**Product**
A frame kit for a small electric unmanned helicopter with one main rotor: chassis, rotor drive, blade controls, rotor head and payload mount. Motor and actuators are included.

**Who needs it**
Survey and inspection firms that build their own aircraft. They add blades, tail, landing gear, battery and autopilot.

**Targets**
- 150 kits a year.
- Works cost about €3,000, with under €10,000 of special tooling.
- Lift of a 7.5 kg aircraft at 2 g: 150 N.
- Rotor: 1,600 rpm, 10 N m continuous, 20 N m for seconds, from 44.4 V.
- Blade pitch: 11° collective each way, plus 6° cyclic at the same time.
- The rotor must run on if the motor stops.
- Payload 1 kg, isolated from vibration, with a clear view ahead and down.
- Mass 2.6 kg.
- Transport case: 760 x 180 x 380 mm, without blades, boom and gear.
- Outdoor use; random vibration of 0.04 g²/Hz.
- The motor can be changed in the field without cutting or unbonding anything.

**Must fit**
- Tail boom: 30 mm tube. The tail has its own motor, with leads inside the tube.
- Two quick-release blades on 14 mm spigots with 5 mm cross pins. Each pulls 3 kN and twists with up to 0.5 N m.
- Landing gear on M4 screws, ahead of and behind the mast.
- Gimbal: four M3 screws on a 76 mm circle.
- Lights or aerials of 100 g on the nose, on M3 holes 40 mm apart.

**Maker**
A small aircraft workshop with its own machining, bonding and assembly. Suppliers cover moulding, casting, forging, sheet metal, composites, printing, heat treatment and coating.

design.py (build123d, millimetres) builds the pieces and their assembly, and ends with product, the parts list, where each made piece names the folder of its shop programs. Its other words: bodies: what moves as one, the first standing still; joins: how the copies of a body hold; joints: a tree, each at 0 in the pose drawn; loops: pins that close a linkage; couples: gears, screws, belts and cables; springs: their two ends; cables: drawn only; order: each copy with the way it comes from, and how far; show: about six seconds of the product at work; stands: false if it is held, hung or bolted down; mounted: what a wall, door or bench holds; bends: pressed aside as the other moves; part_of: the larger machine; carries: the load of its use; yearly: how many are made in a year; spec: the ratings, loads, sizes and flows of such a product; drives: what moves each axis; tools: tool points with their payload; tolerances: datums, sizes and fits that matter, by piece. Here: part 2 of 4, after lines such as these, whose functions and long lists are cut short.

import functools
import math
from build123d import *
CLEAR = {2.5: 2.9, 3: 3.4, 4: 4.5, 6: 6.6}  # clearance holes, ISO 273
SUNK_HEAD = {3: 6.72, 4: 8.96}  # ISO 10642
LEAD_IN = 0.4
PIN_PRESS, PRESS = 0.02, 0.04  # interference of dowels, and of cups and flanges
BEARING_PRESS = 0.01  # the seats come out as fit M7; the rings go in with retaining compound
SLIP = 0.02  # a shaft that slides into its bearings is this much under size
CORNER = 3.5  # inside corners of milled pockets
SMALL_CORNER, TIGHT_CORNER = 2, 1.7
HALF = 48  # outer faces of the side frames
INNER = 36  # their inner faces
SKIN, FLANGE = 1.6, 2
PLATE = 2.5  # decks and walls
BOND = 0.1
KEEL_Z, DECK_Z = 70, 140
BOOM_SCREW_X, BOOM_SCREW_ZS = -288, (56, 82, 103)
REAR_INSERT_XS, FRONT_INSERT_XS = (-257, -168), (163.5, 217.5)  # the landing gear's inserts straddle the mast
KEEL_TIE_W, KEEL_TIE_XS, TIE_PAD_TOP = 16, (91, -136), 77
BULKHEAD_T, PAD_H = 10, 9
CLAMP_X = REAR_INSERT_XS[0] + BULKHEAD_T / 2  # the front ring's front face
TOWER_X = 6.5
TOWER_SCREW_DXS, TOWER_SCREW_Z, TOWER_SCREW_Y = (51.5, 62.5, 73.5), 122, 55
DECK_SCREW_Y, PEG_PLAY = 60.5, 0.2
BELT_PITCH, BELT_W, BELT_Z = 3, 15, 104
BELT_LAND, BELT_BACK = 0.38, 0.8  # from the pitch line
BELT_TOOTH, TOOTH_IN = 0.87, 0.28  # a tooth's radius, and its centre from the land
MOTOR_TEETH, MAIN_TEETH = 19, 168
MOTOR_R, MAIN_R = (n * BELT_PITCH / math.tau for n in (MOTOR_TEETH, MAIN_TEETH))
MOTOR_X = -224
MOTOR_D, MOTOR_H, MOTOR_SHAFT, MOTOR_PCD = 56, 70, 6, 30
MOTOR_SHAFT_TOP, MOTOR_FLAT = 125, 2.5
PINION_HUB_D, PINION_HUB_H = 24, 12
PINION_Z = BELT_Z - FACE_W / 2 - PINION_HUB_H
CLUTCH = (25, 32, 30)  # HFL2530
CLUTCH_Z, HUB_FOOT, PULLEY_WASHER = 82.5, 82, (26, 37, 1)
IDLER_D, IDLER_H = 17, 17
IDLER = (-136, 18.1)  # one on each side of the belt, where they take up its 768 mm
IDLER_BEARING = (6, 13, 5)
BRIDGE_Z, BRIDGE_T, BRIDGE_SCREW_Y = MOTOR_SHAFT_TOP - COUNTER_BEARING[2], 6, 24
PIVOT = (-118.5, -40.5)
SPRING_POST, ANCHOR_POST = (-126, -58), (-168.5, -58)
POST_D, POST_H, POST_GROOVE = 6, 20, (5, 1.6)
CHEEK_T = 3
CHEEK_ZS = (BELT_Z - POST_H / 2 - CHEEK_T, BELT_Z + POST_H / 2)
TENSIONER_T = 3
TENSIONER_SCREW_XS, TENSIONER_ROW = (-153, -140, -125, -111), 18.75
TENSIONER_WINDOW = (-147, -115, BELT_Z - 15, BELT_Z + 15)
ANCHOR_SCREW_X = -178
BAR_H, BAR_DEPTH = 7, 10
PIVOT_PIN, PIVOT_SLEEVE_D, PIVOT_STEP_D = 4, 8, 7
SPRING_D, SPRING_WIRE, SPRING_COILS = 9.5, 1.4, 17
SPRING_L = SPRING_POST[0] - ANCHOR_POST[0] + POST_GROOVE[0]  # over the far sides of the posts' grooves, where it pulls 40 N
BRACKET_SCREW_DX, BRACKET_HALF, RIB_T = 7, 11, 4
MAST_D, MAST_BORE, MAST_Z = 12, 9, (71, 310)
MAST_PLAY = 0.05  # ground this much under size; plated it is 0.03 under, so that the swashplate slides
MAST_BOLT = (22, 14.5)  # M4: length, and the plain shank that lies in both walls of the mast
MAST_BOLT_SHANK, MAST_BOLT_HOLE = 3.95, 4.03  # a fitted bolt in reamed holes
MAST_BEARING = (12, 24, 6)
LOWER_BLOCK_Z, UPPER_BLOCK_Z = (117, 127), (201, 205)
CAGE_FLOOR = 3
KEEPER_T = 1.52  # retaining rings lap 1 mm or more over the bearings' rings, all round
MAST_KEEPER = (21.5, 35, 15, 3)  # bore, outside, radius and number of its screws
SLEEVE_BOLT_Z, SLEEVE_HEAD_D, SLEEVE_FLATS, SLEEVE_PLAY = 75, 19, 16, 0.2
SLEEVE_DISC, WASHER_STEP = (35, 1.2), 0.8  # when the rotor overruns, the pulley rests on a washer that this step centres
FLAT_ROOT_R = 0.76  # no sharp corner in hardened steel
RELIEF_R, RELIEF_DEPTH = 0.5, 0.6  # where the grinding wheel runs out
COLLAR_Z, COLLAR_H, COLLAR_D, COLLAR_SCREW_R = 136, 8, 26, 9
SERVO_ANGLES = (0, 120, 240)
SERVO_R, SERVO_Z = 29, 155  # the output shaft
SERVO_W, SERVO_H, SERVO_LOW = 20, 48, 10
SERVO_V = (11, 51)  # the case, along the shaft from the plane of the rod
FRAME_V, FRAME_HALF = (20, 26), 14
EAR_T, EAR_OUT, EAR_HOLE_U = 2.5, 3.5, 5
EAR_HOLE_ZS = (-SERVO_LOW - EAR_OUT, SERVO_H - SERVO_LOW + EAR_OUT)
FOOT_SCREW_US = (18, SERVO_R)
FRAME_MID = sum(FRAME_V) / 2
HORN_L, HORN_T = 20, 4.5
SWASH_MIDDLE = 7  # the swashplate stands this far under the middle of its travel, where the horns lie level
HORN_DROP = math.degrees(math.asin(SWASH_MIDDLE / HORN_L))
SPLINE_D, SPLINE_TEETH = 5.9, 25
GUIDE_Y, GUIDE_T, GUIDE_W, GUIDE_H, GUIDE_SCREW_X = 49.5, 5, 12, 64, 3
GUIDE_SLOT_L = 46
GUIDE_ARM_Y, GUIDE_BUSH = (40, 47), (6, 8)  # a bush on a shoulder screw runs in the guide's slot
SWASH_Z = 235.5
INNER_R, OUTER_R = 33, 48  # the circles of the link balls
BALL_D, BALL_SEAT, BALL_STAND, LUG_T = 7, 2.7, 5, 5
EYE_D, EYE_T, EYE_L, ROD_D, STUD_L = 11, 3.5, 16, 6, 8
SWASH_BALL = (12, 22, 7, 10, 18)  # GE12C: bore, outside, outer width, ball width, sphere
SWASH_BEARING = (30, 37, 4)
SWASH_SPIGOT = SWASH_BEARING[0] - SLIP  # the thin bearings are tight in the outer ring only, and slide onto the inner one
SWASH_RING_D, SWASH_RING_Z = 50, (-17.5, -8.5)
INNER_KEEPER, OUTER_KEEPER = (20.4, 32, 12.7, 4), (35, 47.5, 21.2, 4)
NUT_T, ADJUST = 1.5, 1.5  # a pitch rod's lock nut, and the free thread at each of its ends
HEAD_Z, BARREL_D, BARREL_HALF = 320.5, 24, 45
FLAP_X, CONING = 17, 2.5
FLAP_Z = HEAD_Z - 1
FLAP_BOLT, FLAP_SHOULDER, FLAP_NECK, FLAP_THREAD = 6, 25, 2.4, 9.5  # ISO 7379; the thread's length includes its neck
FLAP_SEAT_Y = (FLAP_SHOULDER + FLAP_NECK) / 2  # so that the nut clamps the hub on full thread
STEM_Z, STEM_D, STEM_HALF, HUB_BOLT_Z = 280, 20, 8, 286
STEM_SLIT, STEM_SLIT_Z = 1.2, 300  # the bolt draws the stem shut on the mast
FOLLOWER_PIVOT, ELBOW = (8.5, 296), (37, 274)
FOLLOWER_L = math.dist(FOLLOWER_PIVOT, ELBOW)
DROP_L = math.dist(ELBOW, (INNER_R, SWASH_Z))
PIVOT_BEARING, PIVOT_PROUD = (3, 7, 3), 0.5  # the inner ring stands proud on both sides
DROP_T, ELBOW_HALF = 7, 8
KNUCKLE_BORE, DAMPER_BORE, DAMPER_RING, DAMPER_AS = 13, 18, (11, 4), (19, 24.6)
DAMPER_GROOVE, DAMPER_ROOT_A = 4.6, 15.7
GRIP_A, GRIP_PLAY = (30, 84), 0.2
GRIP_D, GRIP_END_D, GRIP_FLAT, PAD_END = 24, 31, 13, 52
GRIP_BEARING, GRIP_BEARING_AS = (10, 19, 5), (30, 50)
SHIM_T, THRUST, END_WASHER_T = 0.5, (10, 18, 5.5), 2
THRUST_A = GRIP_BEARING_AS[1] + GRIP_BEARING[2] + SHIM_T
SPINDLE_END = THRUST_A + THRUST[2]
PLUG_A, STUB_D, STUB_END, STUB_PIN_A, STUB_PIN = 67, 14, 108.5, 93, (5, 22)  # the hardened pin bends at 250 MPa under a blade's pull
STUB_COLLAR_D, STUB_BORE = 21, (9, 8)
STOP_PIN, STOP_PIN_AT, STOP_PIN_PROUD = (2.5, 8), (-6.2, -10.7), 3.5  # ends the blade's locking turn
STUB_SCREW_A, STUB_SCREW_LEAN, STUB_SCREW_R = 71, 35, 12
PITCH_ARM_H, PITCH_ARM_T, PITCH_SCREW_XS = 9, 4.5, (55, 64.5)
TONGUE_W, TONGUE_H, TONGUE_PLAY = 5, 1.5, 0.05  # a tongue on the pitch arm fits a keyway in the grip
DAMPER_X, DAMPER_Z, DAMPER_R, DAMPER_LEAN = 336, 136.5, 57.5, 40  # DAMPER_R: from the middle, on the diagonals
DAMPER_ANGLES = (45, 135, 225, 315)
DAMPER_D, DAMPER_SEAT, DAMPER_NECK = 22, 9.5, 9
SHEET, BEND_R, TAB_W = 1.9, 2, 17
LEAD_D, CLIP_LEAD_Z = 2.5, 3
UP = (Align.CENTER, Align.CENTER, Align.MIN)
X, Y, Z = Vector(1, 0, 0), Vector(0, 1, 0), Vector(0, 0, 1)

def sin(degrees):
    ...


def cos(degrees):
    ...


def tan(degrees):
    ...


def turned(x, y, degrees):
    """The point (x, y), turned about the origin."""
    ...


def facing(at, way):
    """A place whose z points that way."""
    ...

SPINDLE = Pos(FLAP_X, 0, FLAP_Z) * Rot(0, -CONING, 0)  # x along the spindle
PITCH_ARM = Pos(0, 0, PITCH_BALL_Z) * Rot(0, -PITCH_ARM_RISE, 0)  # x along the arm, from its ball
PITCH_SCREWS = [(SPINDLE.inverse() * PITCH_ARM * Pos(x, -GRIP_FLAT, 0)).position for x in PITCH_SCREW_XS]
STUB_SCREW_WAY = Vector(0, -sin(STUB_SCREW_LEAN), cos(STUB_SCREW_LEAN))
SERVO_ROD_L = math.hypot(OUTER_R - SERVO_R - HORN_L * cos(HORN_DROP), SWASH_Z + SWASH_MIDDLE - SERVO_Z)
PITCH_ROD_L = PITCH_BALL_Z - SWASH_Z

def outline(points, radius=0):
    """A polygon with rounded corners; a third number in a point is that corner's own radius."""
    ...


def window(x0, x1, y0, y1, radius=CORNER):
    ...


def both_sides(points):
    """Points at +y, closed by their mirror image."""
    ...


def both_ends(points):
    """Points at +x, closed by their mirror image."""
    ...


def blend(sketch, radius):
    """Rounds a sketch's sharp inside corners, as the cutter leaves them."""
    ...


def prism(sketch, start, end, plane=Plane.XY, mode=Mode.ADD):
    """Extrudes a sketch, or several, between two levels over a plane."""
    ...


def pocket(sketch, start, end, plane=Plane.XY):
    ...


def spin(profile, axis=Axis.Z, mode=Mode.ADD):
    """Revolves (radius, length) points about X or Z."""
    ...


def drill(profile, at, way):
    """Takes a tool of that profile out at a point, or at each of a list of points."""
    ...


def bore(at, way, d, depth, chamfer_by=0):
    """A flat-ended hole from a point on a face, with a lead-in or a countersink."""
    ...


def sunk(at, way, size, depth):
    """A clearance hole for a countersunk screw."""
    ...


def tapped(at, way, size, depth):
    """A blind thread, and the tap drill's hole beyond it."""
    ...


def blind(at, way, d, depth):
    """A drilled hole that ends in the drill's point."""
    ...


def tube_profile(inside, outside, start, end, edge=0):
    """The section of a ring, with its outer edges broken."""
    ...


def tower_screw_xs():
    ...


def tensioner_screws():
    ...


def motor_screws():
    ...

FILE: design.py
SLEEVE_FOOT, SLEEVE_SEAT, SLEEVE_TOP = MAST_Z[0], HUB_FOOT - PULLEY_WASHER[2], CLUTCH_Z + CLUTCH[2] + SLEEVE_PLAY


def make_clutch_sleeve():
    """The clutch's hardened race, bolted to the mast."""
    foot, seat, top = (z - SLEEVE_BOLT_Z for z in (SLEEVE_FOOT, SLEEVE_SEAT, SLEEVE_TOP))
    r, head, disc, under = CLUTCH[0] / 2, SLEEVE_HEAD_D / 2, SLEEVE_DISC[0] / 2, seat - SLEEVE_DISC[1]
    spigot, step = PULLEY_WASHER[0] / 2 - 0.05, seat + WASHER_STEP
    with BuildPart() as sleeve:
        spin([(0, foot), (head, foot), (head, under - 0.6), (head + 0.6, under), (disc, under), (disc, seat), (spigot, seat), (spigot, step), (r, step), (r, top - LEAD_IN), (r - LEAD_IN, top), (0, top)])
        with Locations((0, 0, step + RELIEF_R)):
            Torus(r + RELIEF_R - RELIEF_DEPTH, RELIEF_R, mode=Mode.SUBTRACT)
        bore(Z * top, -Z, MAST_D, 50, LEAD_IN)
        for side in (-1, 1):
            pocket(outline([(side * SLEEVE_FLATS / 2, foot), (side * SLEEVE_FLATS / 2, under, FLAT_ROOT_R), (side * 15, under), (side * 15, foot)]), -12, 12, Plane.YZ)
        bore(-Y * 15, Y, MAST_BOLT_HOLE, 30)
    return sleeve.part


def make_thrust_spacer():
    """Between the sleeve and the lower bearing's inner ring."""
    top = LOWER_BLOCK_Z[0] - SLEEVE_TOP
    with BuildPart() as spacer:
        spin([(MAST_D / 2 + 0.05, 0), (CLUTCH[1] / 2, 0), (CLUTCH[1] / 2, 0.9), (7.7, 0.9), (7.7, top), (MAST_D / 2 + 0.05, top)])
    return spacer.part


def make_mast():
    with BuildPart() as mast:
        spin(tube_profile(MAST_BORE, MAST_D - MAST_PLAY, 0, MAST_Z[1] - MAST_Z[0], 0.5))  # hollow
        for z in (SLEEVE_BOLT_Z, HUB_BOLT_Z):
            bore((0, -MAST_D, z - MAST_Z[0]), Y, MAST_BOLT_HOLE, 2 * MAST_D)
    return mast.part


COLLAR_FOOT = LOWER_BLOCK_Z[0] + MAST_BEARING[2] - COLLAR_Z
COLLAR_SEAT = 5


def make_mast_collar():
    """A slit clamp whose neck stands on the lower bearing's inner ring"""
    with BuildPart() as collar:
        spin([(0, COLLAR_FOOT), (7.7, COLLAR_FOOT), (7.7, 0), (COLLAR_D / 2, 0), (COLLAR_D / 2, COLLAR_H), (0, COLLAR_H)])
        bore(Z * COLLAR_H, -Z, MAST_D, 30, LEAD_IN)
        pocket(window(0, COLLAR_D, -0.6, 0.6, 0), COLLAR_FOOT, COLLAR_H)
        pocket(window(COLLAR_SCREW_R - 3.2, COLLAR_D, -COLLAR_D, -COLLAR_SEAT, 0), 0, COLLAR_H)
        bore((COLLAR_SCREW_R, 0, COLLAR_H / 2), -Y, CLEAR[3], COLLAR_D)
        bore((COLLAR_SCREW_R, 0, COLLAR_H / 2), Y, 3, COLLAR_D)
    return collar.part


def foot_screws():
    return [turned(u, FRAME_MID, a) for a in SERVO_ANGLES for u in FOOT_SCREW_US]


def keeper_screws(keeper):
    _, _, radius, count = keeper
    return [turned(0, radius, k * 360 / count + 45 * (count % 2 == 0)) for k in range(count)]


def keeper_plan(keeper):
    with BuildSketch(mode=Mode.PRIVATE) as plan:
        Circle(keeper[1] / 2)
        Circle(keeper[0] / 2, mode=Mode.SUBTRACT)
        with Locations(*keeper_screws(keeper)):
            Circle(CLEAR[2.5] / 2, mode=Mode.SUBTRACT)
    return plan.sketch


def keeper_ring(keeper):
    with BuildPart() as ring:
        prism(keeper_plan(keeper), 0, KEEPER_T)
    return ring.part


def make_mast_keeper():
    """Keeps the lower mast bearing in its block"""
    return keeper_ring(MAST_KEEPER)


def make_lower_block():
    """Carries the lower mast bearing and the servo cage, between the side frames"""
    high, wall = LOWER_BLOCK_Z[1] - LOWER_BLOCK_Z[0], HALF - SKIN
    near, far, pad = TOWER_SCREW_DXS[0] - 3.5, TOWER_SCREW_DXS[-1] + 3.5, wall - 11.5
    front = [(17.5, 4.5, CORNER), (TOWER_X + near + 10, pad, CORNER), (TOWER_X + far, pad), (TOWER_X + far, wall), (TOWER_X + near, wall), (TOWER_X + near, pad, CORNER), (15, 9.5, CORNER), (6, 17.5, 8)]
    rear = [(-6, 17.5, 8), (-14, 11.5, CORNER), (TOWER_X - near, pad - 2, CORNER), (TOWER_X - near, wall), (TOWER_X - far, wall), (TOWER_X - far, pad), (TOWER_X - near - 12, pad, CORNER), (-17.5, 7, CORNER)]
    ribs = outline(both_sides(front + rear))
    with BuildSketch() as floor:
        Circle(41.5)
        add(ribs)
    with BuildPart() as block:
        prism(ribs, 0, high)
        prism(blend(floor.sketch, CORNER), high - CAGE_FLOOR, high)
        with Locations(*[turned(31, 0, a) for a in (0, 82, 112, 248)]):
            Hole(7.5)
        bore((0, 0, 0), Z, MAST_BEARING[1] - BEARING_PRESS, MAST_BEARING[2], LEAD_IN)
        Hole(10.5)
        with Locations(*foot_screws()):
            Hole(CLEAR[3] / 2)
        tapped([(x, y, 0) for x, y in keeper_screws(MAST_KEEPER)], Z, 2.5, 5.5)
        for side in (-1, 1):
            tapped([(x, side * wall, TOWER_SCREW_Z - LOWER_BLOCK_Z[0]) for x in tower_screw_xs()], -side * Y, 3, 8.5)
    return block.part


def top_screws():
    return [turned(SERVO_R, FRAME_MID, a) for a in SERVO_ANGLES]


def make_upper_block():
    """Carries the upper mast bearing, on the servo frames and under the top deck"""
    high = UPPER_BLOCK_Z[1] - UPPER_BLOCK_Z[0]
    half, end = GUIDE_W / 2, DECK_SCREW_Y + 5
    plan = [(half, -end, 5), (half, -46), (12, -41), (12, -14), (17, 3), (38, 21), (30, 31), (half, 15), (half, end, 5), (-half, end, 5), (-half, 15), (-38, 21), (-42, 9), (-16.5, -1), (-14, -11, 8), (-half, -16), (-half, -end, 5)]
    with BuildPart() as block:
        prism(outline(plan, CORNER), 0, high)
        with Locations((0, 0, -3.5)):
            Cylinder(14.5, 3.5, align=UP)
        bore(Z * high, -Z, MAST_BEARING[1] - BEARING_PRESS, MAST_BEARING[2], LEAD_IN)
        Hole(10.5)
        for x, y in top_screws():
            sunk((x, y, high), -Z, 3, high)
        with Locations(*[(0, side * DECK_SCREW_Y) for side in (-1, 1)]):
            Hole(3 / 2)
        with Locations(*[(side * GUIDE_SCREW_X, GUIDE_Y + GUIDE_T / 2) for side in (-1, 1)]):
            Hole(CLEAR[2.5] / 2)
    return block.part


def make_servo_frame():
    """Seen along the servo's shaft, which is the origin; the ears lie on its top face."""
    foot, top, thick = LOWER_BLOCK_Z[1] - SERVO_Z, UPPER_BLOCK_Z[0] - SERVO_Z, FRAME_V[1] - FRAME_V[0]
    with BuildPart() as frame:
        prism(outline([(-FRAME_HALF, foot), (FRAME_HALF - 6, foot), (FRAME_HALF, foot + 7, 5), (FRAME_HALF, top, 6), (-FRAME_HALF, top, 3)]), -thick, 0)
        pocket(window(-SERVO_W / 2 - 0.2, SERVO_W / 2 + 0.2, -SERVO_LOW - 0.2, SERVO_H - SERVO_LOW + 0.2, SMALL_CORNER), -thick, 0)
        with Locations(*[(side * EAR_HOLE_U, z) for side in (-1, 1) for z in EAR_HOLE_ZS]):
            Hole(2.5 / 2)
        bore((0, top, -thick / 2), -Y, 3, 9)
        for u in FOOT_SCREW_US:
            tapped((u - SERVO_R, foot, -thick / 2), Y, 3, 8.5)
    return frame.part


def make_swash_guide():
    """Its slot keeps the outer ring from turning"""
    with BuildPart() as guide:
        prism(outline(both_ends([(GUIDE_W / 2, 0), (GUIDE_W / 2, GUIDE_H, 4)])), -GUIDE_T / 2, GUIDE_T / 2, Plane.XZ)
        with BuildSketch(Plane.XZ):
            with Locations((0, SWASH_Z + SWASH_MIDDLE - UPPER_BLOCK_Z[1])):
                SlotOverall(GUIDE_SLOT_L, GUIDE_BUSH[0] + 0.1, rotation=90)
        extrude(amount=GUIDE_T, both=True, mode=Mode.SUBTRACT)
        for side in (-1, 1):
            tapped((side * GUIDE_SCREW_X, 0, 0), Z, 2.5, 9)
    return guide.part


def make_guide_bush():
    with BuildPart() as bush:
        spin(tube_profile(GUIDE_PIN_D + 0.03, GUIDE_BUSH[0], -GUIDE_BUSH[1] / 2, GUIDE_BUSH[1] / 2, 0.3))
    return bush.part


# ---- Belt tensioner
def make_tensioner_plate():
    """x along the chassis, y from the belt's middle, z out of the side frame."""
    out = -ANCHOR_POST[1] - HALF
    with BuildPart() as plate:
        prism(outline(both_sides([(ANCHOR_SCREW_X - 4, 14, 1), (-159, 14, SMALL_CORNER), (-159, 24, 3), (-106, 24, 3)])), 0, TENSIONER_T)
        pocket(window(*TENSIONER_WINDOW[:2], TENSIONER_WINDOW[2] - BELT_Z, TENSIONER_WINDOW[3] - BELT_Z, SMALL_CORNER), 0, TENSIONER_T)
        for z in CHEEK_ZS:  # ears for the spring's anchor post
            with BuildSketch(Plane.XZ.offset(BELT_Z - z)):
                with Locations((ANCHOR_POST[0], out)):
                    Circle(4)
                    Rectangle(8, out, align=(Align.CENTER, Align.MAX))
                    Circle(CLEAR[3] / 2, mode=Mode.SUBTRACT)
            extrude(amount=-CHEEK_T)
        with Locations(*[(x, z - BELT_Z) for x, z in tensioner_screws()], (ANCHOR_SCREW_X, 0)):
            Hole(CLEAR[3] / 2)
    return plate.part


def make_pivot_bar():
    """Takes four screws of the tensioner plate, and one end of the arm's pin."""
    xs = TENSIONER_SCREW_XS
    with BuildPart() as bar:
        prism(outline([(xs[0] - 4, 0), (xs[-1] + 4, 0), (xs[-1] + 4, BAR_DEPTH, 2), (xs[1] + 10, BAR_DEPTH), (xs[1] + 5, 7.5, CORNER), (xs[0] - 4, 7.5, 2)]), -BAR_H / 2, BAR_H / 2)
        for x in xs:
            bore((x, 0, 0), Y, 3, BAR_DEPTH)
        with Locations((PIVOT[0], PIVOT[1] + HALF - SKIN)):
            Hole((PIVOT_PIN - PIN_PRESS) / 2)
    return bar.part


def make_tensioner_arm():
    """A bell crank about the origin: the idler on one leg, the spring's post on the other."""
    ends = [(IDLER[0] - PIVOT[0], -IDLER[1] - PIVOT[1]), (SPRING_POST[0] - PIVOT[0], SPRING_POST[1] - PIVOT[1])]
    with BuildSketch() as plan:
        for x, y in ends:
            SlotCenterPoint((x / 2, y / 2), (x, y), 9.6)
    with BuildPart() as arm:
        prism(blend(plan.sketch, CORNER), 0, CHEEK_T)
        Hole(PIVOT_STEP_D / 2)
        with Locations(*ends):
            Hole(CLEAR[3] / 2)
    return arm.part


def make_pivot_sleeve():
    """Turns on the pin, and holds the two arms apart"""
    end, step = TENSIONER_ROW - BAR_H / 2 - 0.15, PIVOT_STEP_D / 2 - 0.02
    half = [(PIVOT_PIN / 2 + 0.015, end), (step - LEAD_IN, end), (step, end - LEAD_IN), (step, POST_H / 2), (PIVOT_SLEEVE_D / 2 + 0.5, POST_H / 2)]
    with BuildPart() as sleeve:
        spin(both_sides(half))
    return sleeve.part


def make_post():
    """Spring post and idler axle, tapped through, with a groove for the spring's hook."""
    with BuildPart() as post:
        spin(tube_profile(3, POST_D - SLIP, -POST_H / 2, POST_H / 2, 0.3))
        spin(tube_profile(POST_GROOVE[0], POST_D, -POST_GROOVE[1] / 2, POST_GROOVE[1] / 2), mode=Mode.SUBTRACT)
    return post.part


def make_idler_roller():
    seat, end = (IDLER_BEARING[1] - BEARING_PRESS) / 2, IDLER_H / 2
    with BuildPart() as roller:
        spin(both_sides([(IDLER_BEARING[1] / 2 - 1, end - IDLER_BEARING[2]), (seat, end - IDLER_BEARING[2]), (seat, end - 0.3), (seat + 0.3, end), (IDLER_D / 2 - 0.3, end), (IDLER_D / 2, end - 0.3)]))
    return roller.part


def make_idler_bracket():
    """Holds the idler of the belt's tight run, from that idler's middle"""
    wall, high = HALF - SKIN - RIB_T - IDLER[1], POST_H / 2 + CHEEK_T
    with BuildPart() as bracket:
        prism(outline(both_ends([(2.5, -4.5, 3), (BRACKET_HALF, wall - 5), (BRACKET_HALF, wall)])), -high, high)
        pocket(window(-10, wall - 5, -POST_H / 2, POST_H / 2, 0), -20, 20, Plane.YZ)
        Hole(CLEAR[3] / 2)
        for side in (-1, 1):
            bore((side * BRACKET_SCREW_DX, wall, 0), -Y, 3, 7)
    return bracket.part


def make_idler_rib():
    """Leads the fixed idler's load from the left frame's skin to its flanges."""
    with BuildPart() as rib:
        prism(window(-BRACKET_HALF, BRACKET_HALF, TIE_PAD_TOP + BOND - BELT_Z, DECK_Z - 2 * PLATE - BOND - BELT_Z, 0), 0, RIB_T)
        with Locations(*[(side * BRACKET_SCREW_DX, 0) for side in (-1, 1)]):
            Hole(CLEAR[3] / 2)
    return rib.part


def make_tension_spring():
    """As fitted: z runs from the inside of one hook to the inside of the other, and the posts stand along y."""
    r, wire = (SPRING_D - SPRING_WIRE) / 2, SPRING_WIRE / 2
    first, steps = 2 * r - wire, 8 * SPRING_COILS
    hook = [(r * cos(a), 0, r - wire - r * sin(a)) for a in range(180, -1, -30)] + [(r, 0.15, first - 1.6)]
    coils = [(*turned(r, 0, 45 * k), first + (SPRING_L - 2 * first) * k / steps) for k in range(1, steps)]
    with BuildPart() as spring:
        with BuildLine() as path:
            Spline(*hook, *coils, *[(x, -y, SPRING_L - z) for x, y, z in reversed(hook)])
        with BuildSketch(Plane(path.line @ 0, z_dir=path.line % 0)):
            Circle(wire)
        sweep()
    return spring.part


# ---- Swashplate; z = 0 is the plane of the link balls
def make_inner_keeper():
    """Under the bearings' inner rings"""
    return keeper_ring(INNER_KEEPER)


def make_outer_keeper():
    """Over their outer rings"""
    return keeper_ring(OUTER_KEEPER)


def make_inner_ring():
    low, seat, half = SWASH_RING_Z[0] + 1, SWASH_SPIGOT / 2, 4
    with BuildPart() as arm:  # its ball stands beside it, on the leading side
        with BuildSketch(Plane.XZ.offset(BALL_STAND)):
            with Locations((INNER_R, 0)):
                Circle(half)
                Rectangle(INNER_R - seat, 2 * half, align=(Align.MAX, Align.CENTER))
                Circle(2.5 / 2, mode=Mode.SUBTRACT)
        extrude(amount=LUG_T)
    with BuildSketch() as plan:
        Circle(seat + 2)
        with PolarLocations(0, 4):
            add(window(0, 24, -BALL_STAND - LUG_T, -BALL_STAND, 0))
    with BuildPart() as ring:
        prism(blend(plan.sketch, 2.5), -half, half)
        with PolarLocations(0, 4):
            add(arm.part)
        spin([(0, low), (seat - LEAD_IN, low), (seat, low + LEAD_IN), (seat, SWASH_RING_Z[1]), (seat + 1, SWASH_RING_Z[1]), (seat + 1, -half), (0, -half)])
        bore(Z * half, -Z, SWASH_BALL[1] - BEARING_PRESS, half + SWASH_BALL[2] / 2, LEAD_IN)
        Hole(10)
        tapped([(x, y, low) for x, y in keeper_screws(INNER_KEEPER)], Z, 2.5, 5.5)
    return ring.part


def make_outer_ring():
    low, top = SWASH_RING_Z
    root = [(40, low, 6), (20, low), (20, top), (37, top, 4)]
    with BuildPart() as arm:  # it sweeps up to the plane of the inner ring's balls
        with BuildSketch(Plane.XZ.offset(-BALL_STAND)):
            add(outline([*root, (OUTER_R - 5 * cos(32), 5 * sin(32)), (OUTER_R + 5 * cos(38), -5 * sin(38))]))
            with Locations((OUTER_R, 0)):
                Circle(5)
                Circle(2.5 / 2, mode=Mode.SUBTRACT)
        extrude(amount=-LUG_T)
    with BuildSketch() as plan:
        Circle(SWASH_RING_D / 2)
        with PolarLocations(0, len(SERVO_ANGLES)):
            add(window(0, 34, BALL_STAND, BALL_STAND + LUG_T, 0))
        add(window(-3.5, 3.5, 0, 34, 0))
    with BuildPart() as ring:
        prism(blend(plan.sketch, CORNER), low, top)
        with PolarLocations(0, len(SERVO_ANGLES)):
            add(arm.part)
        prism(outline([*root[:3], (35, top, 4), (GUIDE_ARM_Y[0], -4, 4), (GUIDE_ARM_Y[0], 4), (GUIDE_ARM_Y[1], 4), (GUIDE_ARM_Y[1], -10)]), -3.5, 3.5, Plane.YZ)  # for the guide's pin
        bore(Y * GUIDE_ARM_Y[1], -Y, 3, 8)
        bore(Z * top, -Z, SWASH_BEARING[1] - BEARING_PRESS, 2 * SWASH_BEARING[2], LEAD_IN)
        Hole(SWASH_BEARING[1] / 2 - 1)
        tapped([(x, y, top) for x, y in keeper_screws(OUTER_KEEPER)], -Z, 2.5, 5.5)
    return ring.part


def make_servo_rod():
    """A barrel between two ball links, which a steel stud joins to each end; z = 0 is the lower ball's centre."""
    with BuildPart() as rod:
        spin(tube_profile(0, ROD_D, EYE_L, SERVO_ROD_L - EYE_L))
        tapped(Z * EYE_L, Z, 3, STUD_L + 1)
        tapped(Z * (SERVO_ROD_L - EYE_L), -Z, 3, STUD_L + 1)
    return rod.part


ROD_STUDS = (STUD_L + NUT_T + ADJUST, STUD_L + ADJUST)  # their lengths, right-hand below and left-hand above


def make_pitch_rod():
    """A turnbuckle that tracks its blade, 1.6 degrees a turn, by a pin in the cross hole; z = 0 is the lower ball's centre."""
    end = lambda z, way, stud: [(0, z), (1.1, z), (1.5, z + way * 0.4), (1.5, z + way * stud), (ROD_D / 2, z + way * (stud + 1.5))]
    with BuildPart() as rod:
        spin(end(EYE_L - STUD_L, 1, ROD_STUDS[0]) + end(PITCH_ROD_L - EYE_L + STUD_L, -1, ROD_STUDS[1])[::-1])
        bore((-ROD_D, 0, PITCH_ROD_L / 2), X, 2, 2 * ROD_D)
    return rod.part


# ---- Rotor head
def make_hub():
    """z = 0 is the barrel's axis."""
    r, stem, flap = BARREL_D / 2, STEM_Z - HEAD_Z, FLAP_Z - HEAD_Z
    pivot, seat, deep = FOLLOWER_PIVOT[1] - HEAD_Z, MAST_D / 2, MAST_Z[1] - STEM_Z + 1.5
    with BuildPart() as hub:
        spin(tube_profile(0, BARREL_D, -BARREL_HALF, BARREL_HALF), Axis.X)
        prism(outline(both_ends([(22, 0), (22, -r), (20, -r, CORNER), (13.5, pivot + 6.5)])), -r, r, Plane.XZ)
        prism(outline(both_ends([(20, -r), (13.5, pivot + 6.5, CORNER), (13.5, pivot - 1, 4), (STEM_D / 2, pivot - 6, CORNER), (STEM_D / 2, stem)])), -STEM_HALF, STEM_HALF, Plane.XZ)
        prism(outline(both_ends([(16, -8), (16, 7), (9, r)])), -7.5, 7.5, Plane.YZ)  # a pocketed block on each flank
        prism(outline(both_ends([(FLAP_SEAT_Y, -8), (FLAP_SEAT_Y, flap + 5.5), (7, 9.5)])), -22, 22, Plane.YZ)  # the flap bolts' seats
        for side in (-1, 1):
            pocket(window(-4, 4, -5, 20, SMALL_CORNER), side * 12.5, side * 20, Plane.XZ)
            bore((side * BARREL_HALF, 0, 0), -side * X, DAMPER_BORE, 16, 0.8)
            bore((side * BARREL_HALF, 0, flap), -side * X, KNUCKLE_BORE, BARREL_HALF - 5)
            bore((side * FLAP_X, -FLAP_SEAT_Y, flap), Y, FLAP_BOLT, 2 * FLAP_SEAT_Y)
            bore((side * FOLLOWER_PIVOT[0], -STEM_HALF, pivot), Y, 3, 2 * STEM_HALF)
        drill([(0, 0), (seat + LEAD_IN, 0), (seat, LEAD_IN), (seat, deep), (0, deep + seat / tan(59))], Z * stem, Z)
        bore((0, -STEM_HALF, HUB_BOLT_Z - HEAD_Z), Y, MAST_BOLT_HOLE, 2 * STEM_HALF)
        pocket(window(-20, 20, stem, STEM_SLIT_Z - HEAD_Z, 0), -STEM_SLIT / 2, STEM_SLIT / 2, Plane.XZ)
    return hub.part


def make_spindle():
    """Along x from its flap bolt, on which it rocks in a PTFE-lined bush (50 MPa under a blade's pull of 3 kN)"""
    ball, journal, groove = KNUCKLE_BORE / 2 - 0.05, (GRIP_BEARING[0] - SLIP) / 2, DAMPER_RING[0] / 2
    half, shoulder = DAMPER_GROOVE / 2, GRIP_A[0] - GRIP_PLAY
    grooves = [p for a in DAMPER_AS for p in ((7.5, a - half), (groove, a - half), (groove, a + half), (7.5, a + half))]
    with BuildPart() as spindle:
        spin([(0, -7), (5.2, -7), (6.1, -4), (ball, -0.6), (ball, 0.6), (6.1, 4), (5.1, 7), (5.1, DAMPER_ROOT_A - 2.4), (7.5, DAMPER_ROOT_A), *grooves, (7.5, 27.6), (6.4, 28.7), (6.4, shoulder),
              (journal, shoulder), (journal, SPINDLE_END - LEAD_IN), (journal - LEAD_IN, SPINDLE_END), (0, SPINDLE_END)], Axis.X)
        tapped(X * SPINDLE_END, -X, 6, 13)
        bore(-Y * 10, Y, FLAP_OD, 20)
    return spindle.part


def make_grip():
    """Along x, from the flap bolt."""
    root, end, seat = *GRIP_A, GRIP_BEARING[1] - BEARING_PRESS
    low = min(p.Z for p in PITCH_SCREWS) - PITCH_ARM_H / 2 - 0.5
    with BuildSketch() as section:  # a pad for the pitch arm
        Circle(GRIP_D / 2)
        add(outline([(0, 0), (-10.9, 4.7), (-GRIP_FLAT, 0), (-GRIP_FLAT, low, 1.5), (-3, low), (5.4, -10.7)]))
    with BuildPart() as grip:
        spin([(0, PAD_END), (GRIP_D / 2, PAD_END), (GRIP_END_D / 2, end - 9), (GRIP_END_D / 2, end - 1), (GRIP_END_D / 2 - 1, end), (0, end)], Axis.X)
        prism(section.sketch, root, PAD_END, Plane.YZ)
        for side in (-1, 1):
            pocket(window(side * GRIP_FLAT, side * 20, -20, 20, 0), PAD_END, end, Plane.YZ)
            seat_at = X * STUB_SCREW_A + STUB_SCREW_WAY * side * STUB_SCREW_R
            bore(seat_at, STUB_SCREW_WAY * side, 8, 6)
            bore(seat_at, STUB_SCREW_WAY * -side, 4.1, 6)
        bore(X * root, X, seat, GRIP_BEARING[2], LEAD_IN)
        bore(X * end, -X, seat, end - GRIP_BEARING_AS[1], LEAD_IN)
        bore(X * root, X, 15, end)
        pocket(window(40, PITCH_SCREW_XS[1] + 8, -GRIP_FLAT - 1, TONGUE_H - GRIP_FLAT, 0), -TONGUE_W / 2, TONGUE_W / 2, Plane(SPINDLE.inverse() * PITCH_ARM))
        tapped([p + Y * TONGUE_H for p in PITCH_SCREWS], Y, 3, 6.7)
        blind((end, *STOP_PIN_AT), -X, STOP_PIN[0] - PIN_PRESS, STOP_PIN[1] - STOP_PIN_PROUD + 1.5)
    return grip.part


def make_blade_stub():
    """The spigot that a quick-release blade locks on; along x, from the flap bolt."""
    plug, end = GRIP_BEARING[1] / 2 - 0.03, GRIP_A[1]
    with BuildPart() as stub:
        spin([(0, PLUG_A), (plug - LEAD_IN, PLUG_A), (plug, PLUG_A + LEAD_IN), (plug, end), (STUB_COLLAR_D / 2, end), (STUB_COLLAR_D / 2, end + 1), (STUB_D / 2, end + 4), (STUB_D / 2, STUB_END - 0.8), (STUB_D / 2 - 0.8, STUB_END), (0, STUB_END)], Axis.X)
        bore(X * STUB_SCREW_A - STUB_SCREW_WAY * 10, STUB_SCREW_WAY, 4, 20)
        bore((STUB_PIN_A, 0, -STUB_D), Z, STUB_PIN[0] - PIN_PRESS, 2 * STUB_D)
        bore(X * STUB_END, -X, *STUB_BORE)
    return stub.part


def make_pitch_arm():
    """x from its ball toward the grip, y from the spindle's axis."""
    inner, outer, tip = -GRIP_FLAT, -GRIP_FLAT - PITCH_ARM_T, PITCH_SCREW_XS[1] + 4
    plan = [(tip, inner), (47, inner, 6), (13, -INNER_R + 4, CORNER), (BALL_STAND, -INNER_R + 4), (BALL_STAND, -INNER_R - 4), (15, -INNER_R - 4, 4), (49.5, outer, CORNER), (tip, outer, 1.5)]
    with BuildPart() as arm:
        prism(outline(plan), -PITCH_ARM_H / 2, PITCH_ARM_H / 2)
        prism(outline([(49, inner), (tip, inner), (tip, inner + TONGUE_H - 0.1), (51.5, inner + TONGUE_H - 0.1)]), (TONGUE_PLAY - TONGUE_W) / 2, (TONGUE_W - TONGUE_PLAY) / 2)
        tapped((BALL_STAND, -INNER_R, 0), X, 2.5, 5.5)
        for x in PITCH_SCREW_XS:
            bore((x, outer, 0), Y, CLEAR[3], PITCH_ARM_T + TONGUE_H)
    return arm.part


def make_follower_arm():
    """A double fork along x, from its pivot on the hub to the elbow."""
    inner = STEM_HALF + PIVOT_PROUD
    outer, gap = inner + PIVOT_BEARING[2], DROP_T / 2 + PIVOT_PROUD
    with BuildSketch() as side:
        Circle(5)
        Rectangle(FOLLOWER_L, 4, align=(Align.MIN, Align.CENTER))
        with Locations((FOLLOWER_L, 0)):
            Circle(5.2)
    plan = both_sides([(13, inner, CORNER), (-6, inner), (-6, outer), (13, outer), (25, ELBOW_HALF, 6), (FOLLOWER_L + 6, ELBOW_HALF), (FOLLOWER_L + 6, gap), (FOLLOWER_L - 9, gap, SMALL_CORNER)])
    with BuildPart() as arm:
        prism(blend(side.sketch, 8), -outer, outer, Plane.XZ)
        prism(outline(plan), -6, 6, mode=Mode.INTERSECT)
        bore(-Y * outer, Y, PIVOT_BEARING[1] - BEARING_PRESS, 2 * outer)
        bore(X * FOLLOWER_L, -Y, 3.1, outer)
        bore(X * FOLLOWER_L, Y, 3, outer)
    return arm.part


def make_follower_link():
    """Along x, from the elbow to its ball link."""
    end = DROP_L - EYE_L
    with BuildSketch() as side:
        Circle(EYE_D / 2)
        Rectangle(end, ROD_D, align=(Align.MIN, Align.CENTER))
    with BuildPart() as link:
        prism(blend(side.sketch, CORNER), -DROP_T / 2, DROP_T / 2, Plane.XZ)
        bore(-Y * DROP_T / 2, Y, PIVOT_BEARING[1] - BEARING_PRESS, DROP_T)
        tapped(X * end, -X, 3, 7)
    return link.part


def make_spindle_washer():
    with BuildPart() as washer:
        spin(tube_profile(6.1, 15, 0, END_WASHER_T))
    return washer.part


def socket(across_flats, top, depth):
    with BuildSketch(mode=Mode.PRIVATE) as key:
        RegularPolygon(across_flats / 2, 6, major_radius=False)
    pocket(key.sketch, top - depth, top)


def shank(size, length):
    return [(0, -length), (size * 0.38, -length), (size / 2, size * 0.12 - length)]


@functools.cache
def cap_screw(size, length):
    """ISO 4762"""
    head, key = {2.5: (4.5, 2), 3: (5.5, 2.5), 4: (7, 3)}[size]
    with BuildPart() as screw:
        spin([*shank(size, length), (size / 2, 0), (head / 2, 0), (head / 2, size * 0.9), (head / 2 - size * 0.1, size), (0, size)])
        socket(key, size, size * 0.55)
    return screw.part


@functools.cache
def button_screw(size, length):
    """ISO 7380"""
    head, high, key = {2.5: (4.7, 1.4, 1.5), 3: (5.7, 1.65, 2), 4: (7.6, 2.2, 2.5), 6: (10.5, 3.3, 4)}[size]
    with BuildPart() as screw:
        spin([*shank(size, length), (size / 2, 0), (head / 2, 0), (head / 2, high * 0.2), (head * 0.34, high, head * 0.12), (0, high)])
        socket(key, high, high * 0.65)
    return screw.part


@functools.cache
def sunk_screw(size, length):
    """ISO 10642"""
    r = SUNK_HEAD[size] / 2
    with BuildPart() as screw:
        spin([*shank(size, length), (size / 2, size / 2 - r), (r, 0), (0, 0)])
        socket({3: 2, 4: 2.5}[size], 0, size * 0.44)
    return screw.part


@functools.cache
def set_screw(size, length):
    """ISO 4026"""
    with BuildPart() as screw:
        spin([*shank(size, length), (size / 2, 0), (0, 0)])
        socket(size / 2, 0, size / 2)
    return screw.part


def make_flap_bolt():
    """Shoulder screw ISO 7379, 6 x 25, M5"""
    r, neck = FLAP_BOLT / 2 - 0.01, FLAP_SHOULDER + FLAP_NECK
    with BuildPart() as screw:
        spin([*shank(5, FLAP_SHOULDER + FLAP_THREAD), (2.5, -neck), (1.93, -neck), (1.93, -FLAP_SHOULDER), (r, -FLAP_SHOULDER), (r, -2), (2.82, -2), (2.82, 0), (5, 0), (5, 4), (4.5, 4.5), (0, 4.5)])
        socket(3, 4.5, 2.4)
    return screw.part


# Wrapped composite bush 6 x 8 x 10
FLAP_BORE = 6  # shaft diameter
FLAP_OD = 8  # housing bore
FLAP_L = 10  # length
FLAP_WALL = 1.0  # wall thickness
FLAP_CH = 0.6  # length of the 20 degree lead-in outside


def make_flap_bush():
    lead = FLAP_CH * math.tan(math.radians(20))
    with BuildPart() as bush:
        Cylinder(FLAP_OD / 2, FLAP_L, align=(Align.CENTER, Align.CENTER, Align.MIN))
        chamfer(bush.edges().filter_by(GeomType.CIRCLE), FLAP_CH, lead, reference=bush.faces().filter_by(GeomType.CYLINDER)[0])
        Cylinder(FLAP_BORE / 2, 3 * FLAP_L, mode=Mode.SUBTRACT)
        chamfer(bush.edges().filter_by(GeomType.CIRCLE).filter_by(lambda e: abs(e.radius - FLAP_BORE / 2) < 0.01), 0.2 * FLAP_WALL)
        with Locations((0, -FLAP_OD / 2, 0)):
            Box(0.1 + 0.008 * FLAP_OD, FLAP_OD, 3 * FLAP_L, mode=Mode.SUBTRACT)  # the joint
    return bush.part


def make_mast_bolt():
    """An M4 cap screw with a plain shank."""
    length, plain = MAST_BOLT
    with BuildPart() as screw:
        spin([*shank(4, length), (2, -plain), (MAST_BOLT_SHANK / 2, -plain), (MAST_BOLT_SHANK / 2, 0), (3.5, 0), (3.5, 3.6), (3.1, 4), (0, 4)])
        socket(3, 4, 2.2)
    return screw.part


# Shoulder screw 4 x 10, M3
GUIDE_PIN_D = 4  # shoulder diameter, h8
GUIDE_PIN_L = 10  # shoulder length, +0.25 / 0
GUIDE_PIN_M = 3  # thread, major diameter
GUIDE_PIN_PITCH = 0.5  # thread pitch
GUIDE_PIN_B = 7  # thread length below the shoulder, neck included
GUIDE_PIN_NECK = 2.2  # neck diameter between thread and shoulder
GUIDE_PIN_NECKW = 1.5  # neck length, without thread
GUIDE_PIN_RELIEF = 1  # grinding relief under the head, where the shoulder doesn't guide
GUIDE_PIN_HEAD = 7  # head diameter
GUIDE_PIN_K = 3  # head height
GUIDE_PIN_HEX = 2  # hexagon socket, across flats
GUIDE_PIN_SOCKET = 1.5  # socket depth

def make_guide_pin_screw():
    down = (Align.CENTER, Align.CENTER, Align.MAX)
    with BuildPart() as screw:
        with Locations((0, 0, GUIDE_PIN_L + GUIDE_PIN_K)):
            Cylinder(GUIDE_PIN_HEAD / 2, GUIDE_PIN_K, align=down)
        chamfer(screw.edges().group_by(Axis.Z)[-1], 0.04 * GUIDE_PIN_HEAD)
        with BuildSketch(Plane.XY.offset(GUIDE_PIN_L + GUIDE_PIN_K)):
            RegularPolygon(GUIDE_PIN_HEX / 2, 6, major_radius=False)
        extrude(amount=-GUIDE_PIN_SOCKET, mode=Mode.SUBTRACT)
        with Locations((0, 0, GUIDE_PIN_L)):
            Cylinder(0.47 * GUIDE_PIN_D, GUIDE_PIN_RELIEF, align=down)
        with Locations((0, 0, GUIDE_PIN_L - GUIDE_PIN_RELIEF)):
            Cylinder(GUIDE_PIN_D / 2, GUIDE_PIN_L - GUIDE_PIN_RELIEF, align=down)  # the ground shoulder
        chamfer(screw.edges().group_by(Axis.Z)[0], 0.03 * GUIDE_PIN_D)
        Cylinder(GUIDE_PIN_NECK / 2, GUIDE_PIN_NECKW, align=down)
        with Locations((0, 0, -GUIDE_PIN_NECKW)):
            Cylinder(GUIDE_PIN_M / 2, GUIDE_PIN_B - GUIDE_PIN_NECKW, align=down)  # the thread, at its major diameter
        chamfer(screw.edges().group_by(Axis.Z)[0], 0.6 * GUIDE_PIN_PITCH)
    return screw.part


@functools.cache
def lock_nut(size):
    """ISO 10511"""
    flats, body, high = {2.5: (5, 2, 2.75), 3: (5.5, 2.4, 4), 4: (7, 3.2, 5), 5: (8, 4.7, 6.2)}[size]
    with BuildPart() as nut:
        with BuildSketch():
            RegularPolygon(flats / 2, 6, major_radius=False)
        extrude(amount=body)
        spin([(0, body), (flats * 0.47, body), (flats * 0.47, high, 0.6), (0, high)])
        Hole(size / 2)
    return nut.part


def make_rod_nut():
    """ISO 4035 M3"""
    with BuildPart() as nut:
        with BuildSketch():
            RegularPolygon(5.5 / 2, 6, major_radius=False)
        extrude(amount=NUT_T)
        Hole(3 / 2)
    return nut.part


@functools.cache
def ring(inside, outside, width, edge=0, start=0):
    """Shims, dowels, races and bushes, standing on z = start."""
    with BuildPart() as part:
        spin(tube_profile(inside, outside, start, start + width, edge))
    return part.part


def race_split(size):
    return size[0] + 0.32 * (size[1] - size[0])


@functools.cache
def inner_race(size, proud=0):
    with BuildPart() as race:
        spin(tube_profile(0, race_split(size), -proud, size[2] + proud))
        bore(-Z * proud, Z, size[0], size[2], 0.15)
        bore(Z * (size[2] + proud), -Z, size[0], size[2], 0.15)
    return race.part


def outer_race(size):
    return ring(race_split(size) + 0.5, size[1], size[2], 0.2)


def make_thrust_cage():
    with BuildPart() as cage:
        spin(tube_profile(THRUST[0] + 0.4, THRUST[1] - 0.4, 2.3, 3.2))
        with PolarLocations((THRUST[0] + THRUST[1]) / 4, 11):
            with Locations((0, 0, THRUST[2] / 2)):
                Sphere(1.25)
    return cage.part


def make_damper_ring():
    with BuildPart() as o_ring:
        Torus(sum(DAMPER_RING) / 2, DAMPER_RING[1] / 2)
    return o_ring.part


def make_swash_ball():
    with BuildPart() as ball:
        Sphere(SWASH_BALL[4] / 2)
        Cylinder(SWASH_BALL[4], SWASH_BALL[3], mode=Mode.INTERSECT)
        Hole(SWASH_BALL[0] / 2)
    return ball.part


def make_swash_ball_race():
    with BuildPart() as race:
        Cylinder(SWASH_BALL[1] / 2, SWASH_BALL[2])
        Sphere(SWASH_BALL[4] / 2 + 0.03, mode=Mode.SUBTRACT)
    return race.part


def make_link_ball():
    """Its neck stands on the lug, toward -z."""
    with BuildPart() as ball:
        Sphere(BALL_D / 2)
        Cylinder(BALL_D, 2 * BALL_SEAT, mode=Mode.INTERSECT)
        spin([(0, -BALL_STAND), (2.7, -BALL_STAND), (2.7, 0.5 - BALL_STAND), (2.1, -3.6), (2.1, 0), (0, 0)])
        Hole(2.6 / 2)
    return ball.part


def make_link_eye():
    """The eye's axis is x; its shank points along z."""
    with BuildPart() as eye:
        spin(tube_profile(0, EYE_D, -EYE_T / 2, EYE_T / 2, 0.4), Axis.X)
        spin([(0, 4), (1.6, 4), (1.7, 5.5), (3.25, 8.5), (3.25, EYE_L), (0, EYE_L)])
        Sphere(BALL_D / 2 + 0.03, mode=Mode.SUBTRACT)
        bore(Z * EYE_L, -Z, 3, STUD_L + 1)
    return eye.part


def spline():
    with BuildSketch(mode=Mode.PRIVATE) as teeth:
        Polygon(*[turned(SPLINE_D / 2 - 0.25 * (k % 2), 0, k * 180 / SPLINE_TEETH) for k in range(2 * SPLINE_TEETH)], align=None)
    return teeth.sketch


def make_servo_case():
    """The output's axis is z; z = 0 is the plane of the rod, and the case lies below it."""
    face, back, ears = -SERVO_V[0], -SERVO_V[1], -FRAME_V[0]
    top = SERVO_H - SERVO_LOW
    with BuildPart() as case:
        prism(window(-SERVO_W / 2, SERVO_W / 2, -SERVO_LOW, top, 2.2), back, face)
        chamfer(case.faces().sort_by(Axis.Z)[0].edges(), 1.2)
        prism(window(-9, 9, EAR_HOLE_ZS[0] - 3.3, EAR_HOLE_ZS[1] + 3.3, 2), ears, ears + EAR_T)
        with Locations((0, 0, face)):
            Cylinder(6, 1.2, align=UP)
        bore(Z * (face + 1.2), -Z, SPLINE_D + 0.1, 8)
        for side in (-1, 1):  # a flute and a sunk label field on each flank
            with Locations((side * (SERVO_W / 2 + 1.5), top - 13, -38)):
                Cylinder(2.7, 19, mode=Mode.SUBTRACT)
            pocket(window(5 - SERVO_LOW, top - 19, -47, -29, 2), side * (SERVO_W / 2 - 0.3), side * SERVO_W, Plane.YZ)
            for z in EAR_HOLE_ZS:
                bore((side * EAR_HOLE_U, z, ears), Z, CLEAR[2.5], EAR_T)
            for z in (3.5 - SERVO_LOW, top - 3.5):
                bore((side * 6.5, z, back), Z, 3.4, 1.5)
    return case.part


SPLINE_TOP = -BALL_STAND - 1.5


def make_servo_output():
    with BuildPart() as output:
        spin(tube_profile(0, SPLINE_D, -SERVO_V[0] - 6.8, -BALL_STAND - HORN_T))
        prism(spline(), -BALL_STAND - HORN_T, SPLINE_TOP)
        bore(Z * SPLINE_TOP, -Z, 3, 6)
    return output.part


def make_servo_horn():
    low = -BALL_STAND - HORN_T
    with BuildPart() as horn:
        with BuildSketch(Plane.XY.offset(low)):
            Circle(5.5)
            SlotCenterPoint((HORN_L / 2, 0), (HORN_L, 0), 7)
        extrude(amount=HORN_T)
        pocket(spline(), low, SPLINE_TOP)
        Hole(CLEAR[3] / 2)
        with Locations((HORN_L, 0)):
            Hole(2.5 / 2)
    return horn.part


CAN_Z = (10, 56)
BELL_TOP = 63


def vent_slots(z, high):
    with BuildSketch(mode=Mode.PRIVATE) as slot:
        with Locations((0, z)):
            SlotOverall(14, high)
    with PolarLocations(0, 9, start_angle=5):
        add(Solid.extrude((Plane.YZ.offset(MOTOR_D / 2 - 5) * slot.sketch).face(), X * 6), mode=Mode.SUBTRACT)


def make_motor_base():
    with BuildPart() as base:
        spin([(3.1, CAN_Z[0]), (9, CAN_Z[0]), (9, BELL_TOP + 0.5), (26, BELL_TOP + 0.5), (26, MOTOR_H - 3), (22, MOTOR_H), (3.1, MOTOR_H)])
        for x, y in motor_screws():
            bore((x, y, MOTOR_H), -Z, 4, 6)
        with PolarLocations(20, 4):
            Hole(3.5)
    return base.part


def make_motor_windings():
    with BuildPart() as stator:
        spin(tube_profile(18, 45, 20.5, 45.5))  # the stack
        with PolarLocations(17, 12):
            with Locations((0, 0, 33)):
                Box(9, 6, 42)
    return stator.part


def make_motor_can():
    ribs = [p for k in range(15) for z in [CAN_Z[0] + 2.5 + 2.8 * k] for p in ((MOTOR_D / 2, z), (MOTOR_D / 2 - 0.9, z + 0.3), (MOTOR_D / 2 - 0.9, z + 1.2), (MOTOR_D / 2, z + 1.5))]
    with BuildPart() as can:
        spin([(23, CAN_Z[0]), (MOTOR_D / 2, CAN_Z[0]), *ribs, (MOTOR_D / 2, CAN_Z[1]), (23, CAN_Z[1])])
    return can.part


def make_motor_end_bell():
    r, seat = MOTOR_D / 2, (MOTOR_SHAFT - SLIP) / 2
    with BuildPart() as bell:
        spin([(seat, 0), (r - 1.2, 0), (r, 1.2), (r, CAN_Z[0]), (r - 3, CAN_Z[0]), (r - 3, 2), (8, 2), (8, 9), (seat, 9)])
        vent_slots(5, 5.5)
        with PolarLocations(16.5, 6):
            Hole(5.5)
    return bell.part


def make_motor_top_ring():
    with BuildPart() as top:
        spin(tube_profile(MOTOR_D - 6, MOTOR_D, CAN_Z[1], BELL_TOP))
        vent_slots(CAN_Z[1] + 4, 3.4)
    return top.part


def make_motor_shaft():
    with BuildPart() as shaft:
        spin(tube_profile(0, MOTOR_SHAFT - SLIP, 0, MOTOR_SHAFT_TOP, LEAD_IN))
        pocket(window(MOTOR_FLAT, 5, -5, 5, 0), PINION_Z + 1, PINION_Z + PINION_HUB_H - 1)
    return shaft.part


def belt_course():
    """The pitch line, anticlockwise: (centre, radius, +1 teeth or -1 back, angle on, angle off) for each wheel."""
    idler = IDLER_D / 2 + BELT_BACK
    wheels = [((0, 0), MAIN_R, 1), (IDLER, idler, -1), ((MOTOR_X, 0), MOTOR_R, 1), ((IDLER[0], -IDLER[1]), idler, -1)]
    runs = []
    for (a, ra, sa), (b, rb, sb) in zip(wheels, wheels[1:] + wheels[:1]):
        runs.append(math.degrees(math.atan2(b[1] - a[1], b[0] - a[0]) - math.asin((sb * rb - sa * ra) / math.dist(a, b))))
    course = []
    for k, (centre, r, side) in enumerate(wheels):
        on = runs[k - 1] - 90 * side
        course.append((Vector(centre), r, side, on, on + side * (side * (runs[k] - runs[k - 1]) % 360)))
    return course


def on_wheel(wheel, angle, out=0):
    return wheel[0] + Vector(*turned(wheel[1] + wheel[2] * out, 0, angle))


def belt_side(out):
    """The belt's outline at that distance outside its pitch line."""
    course = belt_course()
    with BuildSketch(mode=Mode.PRIVATE) as area:
        with BuildLine():
            for wheel, after in zip(course, course[1:] + course[:1]):
                ThreePointArc(*[on_wheel(wheel, a, out) for a in (wheel[3], (wheel[3] + wheel[4]) / 2, wheel[4])])
                Line(on_wheel(wheel, wheel[4], out), on_wheel(after, after[3], out))
        make_face()
    return area.sketch


def belt_teeth():
    """The middle of each tooth, from the one that lies on +x."""
    course, legs = belt_course(), []
    for wheel, after in zip(course, course[1:] + course[:1]):
        arc = lambda t, w=wheel: on_wheel(w, w[3] + t * (w[4] - w[3]), -BELT_LAND - TOOTH_IN)
        a, b = arc(1), on_wheel(after, after[3], -BELT_LAND - TOOTH_IN)
        legs += [(wheel[1] * math.radians(abs(wheel[4] - wheel[3])), arc), ((b - a).length, lambda t, a=a, b=b: a + (b - a) * t)]
    length = sum(leg[0] for leg in legs)
    count, teeth = round(length / BELT_PITCH), []
    for k in range(count):
        s = (legs[0][0] / 2 + k * length / count) % length
        for run, point in legs:
            if s <= run:
                teeth.append(point(s / run))
                break
            s -= run
    return teeth


BELT_TEETH = belt_teeth()
REAR_TOOTH = min(BELT_TEETH, key=lambda p: p.X)
PINION_TURN = math.degrees(math.atan2(REAR_TOOTH.Y, REAR_TOOTH.X - MOTOR_X)) % (360 / MOTOR_TEETH)  # a groove lies on that tooth


def make_belt():
    with BuildPart() as belt:
        with BuildSketch():
            add(belt_side(BELT_BACK))
            add(belt_side(-BELT_LAND), mode=Mode.SUBTRACT)
            with Locations(*BELT_TEETH):
                Circle(BELT_TOOTH)
        extrude(amount=BELT_W)
    return belt.part


def make_ball_damper():
    """A hollow rubber ball with a groove at each end, and the tail that pulls it through."""
    r, neck, seat, lip = DAMPER_D / 2, DAMPER_NECK / 2, DAMPER_SEAT, DAMPER_SEAT + SHEET
    with BuildPart() as damper:
        Sphere(r)
        Cylinder(r, 2 * seat, mode=Mode.INTERSECT)
        spin([(0, -lip - 1.8), (5, -lip - 1.8), (6.5, -lip - 0.6), (6.5, -lip), (neck, -lip), (neck, lip), (6.5, lip), (6.5, lip + 0.6), (2.4, lip + 3), (2.4, 27), (3.1, 28), (3.1, 31, 1), (0, 31)])
        Sphere(r - 2.5, mode=Mode.SUBTRACT)
        bore((0, 0, 0), -Z, 5, 20)
    return damper.part


MOTOR_PLUG_SIZE, SERVO_PLUG_SIZE = (20, 30, 10, 6), (14, 8, 2.7, 1)  # length, width, thickness, contact


def contact_ys(size):
    return [k * size[1] / 3.3 for k in (-1, 0, 1)]


def connector(size, socket):
    """The plug lies at x < 0, its socket with the three pins at x > 0; a cut corner is their key."""
    length, width, thick, pin = size
    with BuildPart() as housing:
        section = outline([(-width / 2, 0), (width / 2, 0), (width / 2, thick * 0.7), (width / 2 - thick * 0.3, thick), (-width / 2, thick)])
        prism(section, *((0, length) if socket else (-length, 0)), Plane.YZ)
        for y in contact_ys(size):
            with Locations(facing((0, y, thick / 2), -X)):
                Cylinder(pin / 2, length / 2, align=UP, mode=Mode.ADD if socket else Mode.SUBTRACT)
    return housing.part


def make_lead_clip():
    """The lead runs along x."""
    with BuildPart() as clip:
        prism(window(-4, 4, -3, 3, 0), 0, CLIP_LEAD_Z + 2.2)
        bore((-4, 0, CLIP_LEAD_Z), X, LEAD_D + 0.1, 8)
        pocket(window(-4, 4, -0.9, 0.9, 0), CLIP_LEAD_Z, 2 * CLIP_LEAD_Z)
    return clip.part


# ---- Places
RIGHT, LEFT = Pos(0, -INNER, 0) * Plane.XZ.location, Pos(0, INNER, 0) * Plane.XZ.location  # the side frames
HALF_TURNS = [Rot(0, 0, 0), Rot(0, 0, 180)]
SPINDLES = [turn * SPINDLE for turn in HALF_TURNS]
ALONG_X = Rot(0, 90, 0)
SERVOS = [Rot(0, 0, a) * Pos(SERVO_R, 0, SERVO_Z) * Plane.XZ.location for a in SERVO_ANGLES]  # z along the output
HORNS = [servo * Rot(0, 0, -HORN_DROP) for servo in SERVOS]
MOUNT = Pos(DAMPER_X, 0, 0)
DAMPER_TURNS = [MOUNT * Rot(0, 0, a) for a in DAMPER_ANGLES]
IDLERS = [Pos(IDLER[0], side * IDLER[1], BELT_Z) for side in (-1, 1)]
POSTS = [*IDLERS, Pos(*SPRING_POST, BELT_Z), Pos(*ANCHOR_POST, BELT_Z)]
SWASH = Pos(0, 0, SWASH_Z)
GUIDE = facing((0, GUIDE_Y + GUIDE_T / 2, SWASH_Z), Y)
PINION = Pos(MOTOR_X, 0, 0) * Rot(0, 0, PINION_TURN)
MOTOR_PLUG = Pos(KEEL_TIE_XS[1] - KEEL_TIE_W / 2, 0, KEEL_Z + FLANGE + PLATE)  # its socket is bonded on the rear keel tie
SERVO_PLUGS = [Pos(86, y, DECK_Z - PLATE) * Rot(180, 0, 0) for y in (9, 0, -9)]  # their sockets are bonded under the front hatch's rim
CLIPS = [Pos(x, y, LOWER_BLOCK_Z[1]) * Rot(0, 0, a) for x, y, a in ((-25, -14, -11), (0, -17.5, 0), (30, -13, 11))]  # they keep a lead off the collar
COUNTER_SEAT = Pos(MOTOR_X, 0, BRIDGE_Z)
BULKHEAD = Pos(BOOM_SCREW_X - BULKHEAD_T / 2, 0, 0) * Plane.YZ.location
CLAMP = Pos(CLAMP_X, 0, 0) * HALF_TURNS[1] * Plane.YZ.location
LUGS = [Pos(REAR_INSERT_XS[1], 0, 0) * turn * Pos(-BULKHEAD_T / 2, 0, 0) * Plane.YZ.location for turn in HALF_TURNS[::-1]]
SPRING_ENDS = [(ANCHOR_POST[0] - POST_GROOVE[0] / 2, ANCHOR_POST[1], BELT_Z), (SPRING_POST[0] + POST_GROOVE[0] / 2, SPRING_POST[1], BELT_Z)]
MARKER, MARKER_L = facing((35, -55, 143), (0.85, -0.1, -0.5)), 10


def between(a, b, across):
    """A place at a, with z toward b and x as near to across as that allows."""
    along = (b - a).normalized()
    return Plane(a, x_dir=across - along * across.dot(along), z_dir=along).location


# Every link ball: z points away from the lug that carries it
HORN_BALLS = [horn * Pos(HORN_L, 0, 0) for horn in HORNS]
OUTER_BALLS = [SWASH * Rot(0, 0, a) * facing((OUTER_R, 0, 0), -Y) for a in SERVO_ANGLES]
INNER_BALLS = [SWASH * Rot(0, 0, a) * facing((INNER_R, 0, 0), Y) for a in (270, 90, 0, 180)]
ARM_BALLS = [turn * PITCH_ARM * facing((0, -INNER_R, 0), -X) for turn in HALF_TURNS]
BALLS = HORN_BALLS + OUTER_BALLS + INNER_BALLS + ARM_BALLS
ELBOWS = [turn * facing((ELBOW[0], 0, ELBOW[1]), Y) for turn in HALF_TURNS]
FOLLOWER_PIVOTS = [turn * facing((FOLLOWER_PIVOT[0], 0, FOLLOWER_PIVOT[1]), Y) for turn in HALF_TURNS]
LINK_ENDS = OUTER_BALLS + HORN_BALLS + ARM_BALLS + ELBOWS + INNER_BALLS[:2]  # the far end of each ball's link


def way(place):
    return Plane(place).z_dir


def toward(a, b):
    """A place at a, with x toward b and y along a's axis."""
    along = (b.position - a.position).normalized()
    return Plane(a.position, x_dir=along, z_dir=along.cross(way(a))).location


EYES = [between(ball.position, end.position, way(ball)) for ball, end in zip(BALLS, LINK_ENDS)]
FOLLOWER_ARMS = [toward(a, b) for a, b in zip(FOLLOWER_PIVOTS, ELBOWS)]
FOLLOWER_LINKS = [toward(a, b) for a, b in zip(ELBOWS, INNER_BALLS[2:])]
PIVOT_SEATS = [p * flip * Pos(0, 0, STEM_HALF + PIVOT_PROUD) for p in FOLLOWER_PIVOTS for flip in (Rot(), Rot(180, 0, 0))]
ELBOW_SEATS = [p * flip * Pos(0, 0, PIVOT_PROUD) for p in ELBOWS for flip in (Rot(), Rot(180, 0, 0))]
GRIP_SEATS = [s * Pos(a, 0, 0) * ALONG_X for s in SPINDLES for a in GRIP_BEARING_AS]
THRUST_SEATS = [s * Pos(THRUST_A, 0, 0) * ALONG_X for s in SPINDLES]
MAST_SEATS = [Pos(0, 0, LOWER_BLOCK_Z[0]), Pos(0, 0, UPPER_BLOCK_Z[1] - MAST_BEARING[2])]
SWASH_SEATS = [SWASH * Pos(0, 0, SWASH_RING_Z[1] - k * SWASH_BEARING[2]) for k in (1, 2)]
IDLER_SEATS = [p * Pos(0, 0, z) for p in IDLERS for z in (-IDLER_H / 2, IDLER_H / 2 - IDLER_BEARING[2])]
KEEPERS = [(MAST_SEATS[0] * Rot(0, 180, 0), MAST_KEEPER), (SWASH_SEATS[1] * Rot(0, 180, 0), INNER_KEEPER), (SWASH * Pos(0, 0, SWASH_RING_Z[1]), OUTER_KEEPER)]
KEEPER_SCREWS = [[place * Pos(x, y, KEEPER_T) for x, y in keeper_screws(keeper)] for place, keeper in KEEPERS]
COLLAR = Pos(0, 0, COLLAR_Z) * Rot(0, 0, -30)
TENSIONER = Pos(0, -HALF, BELT_Z) * Plane.XZ.location
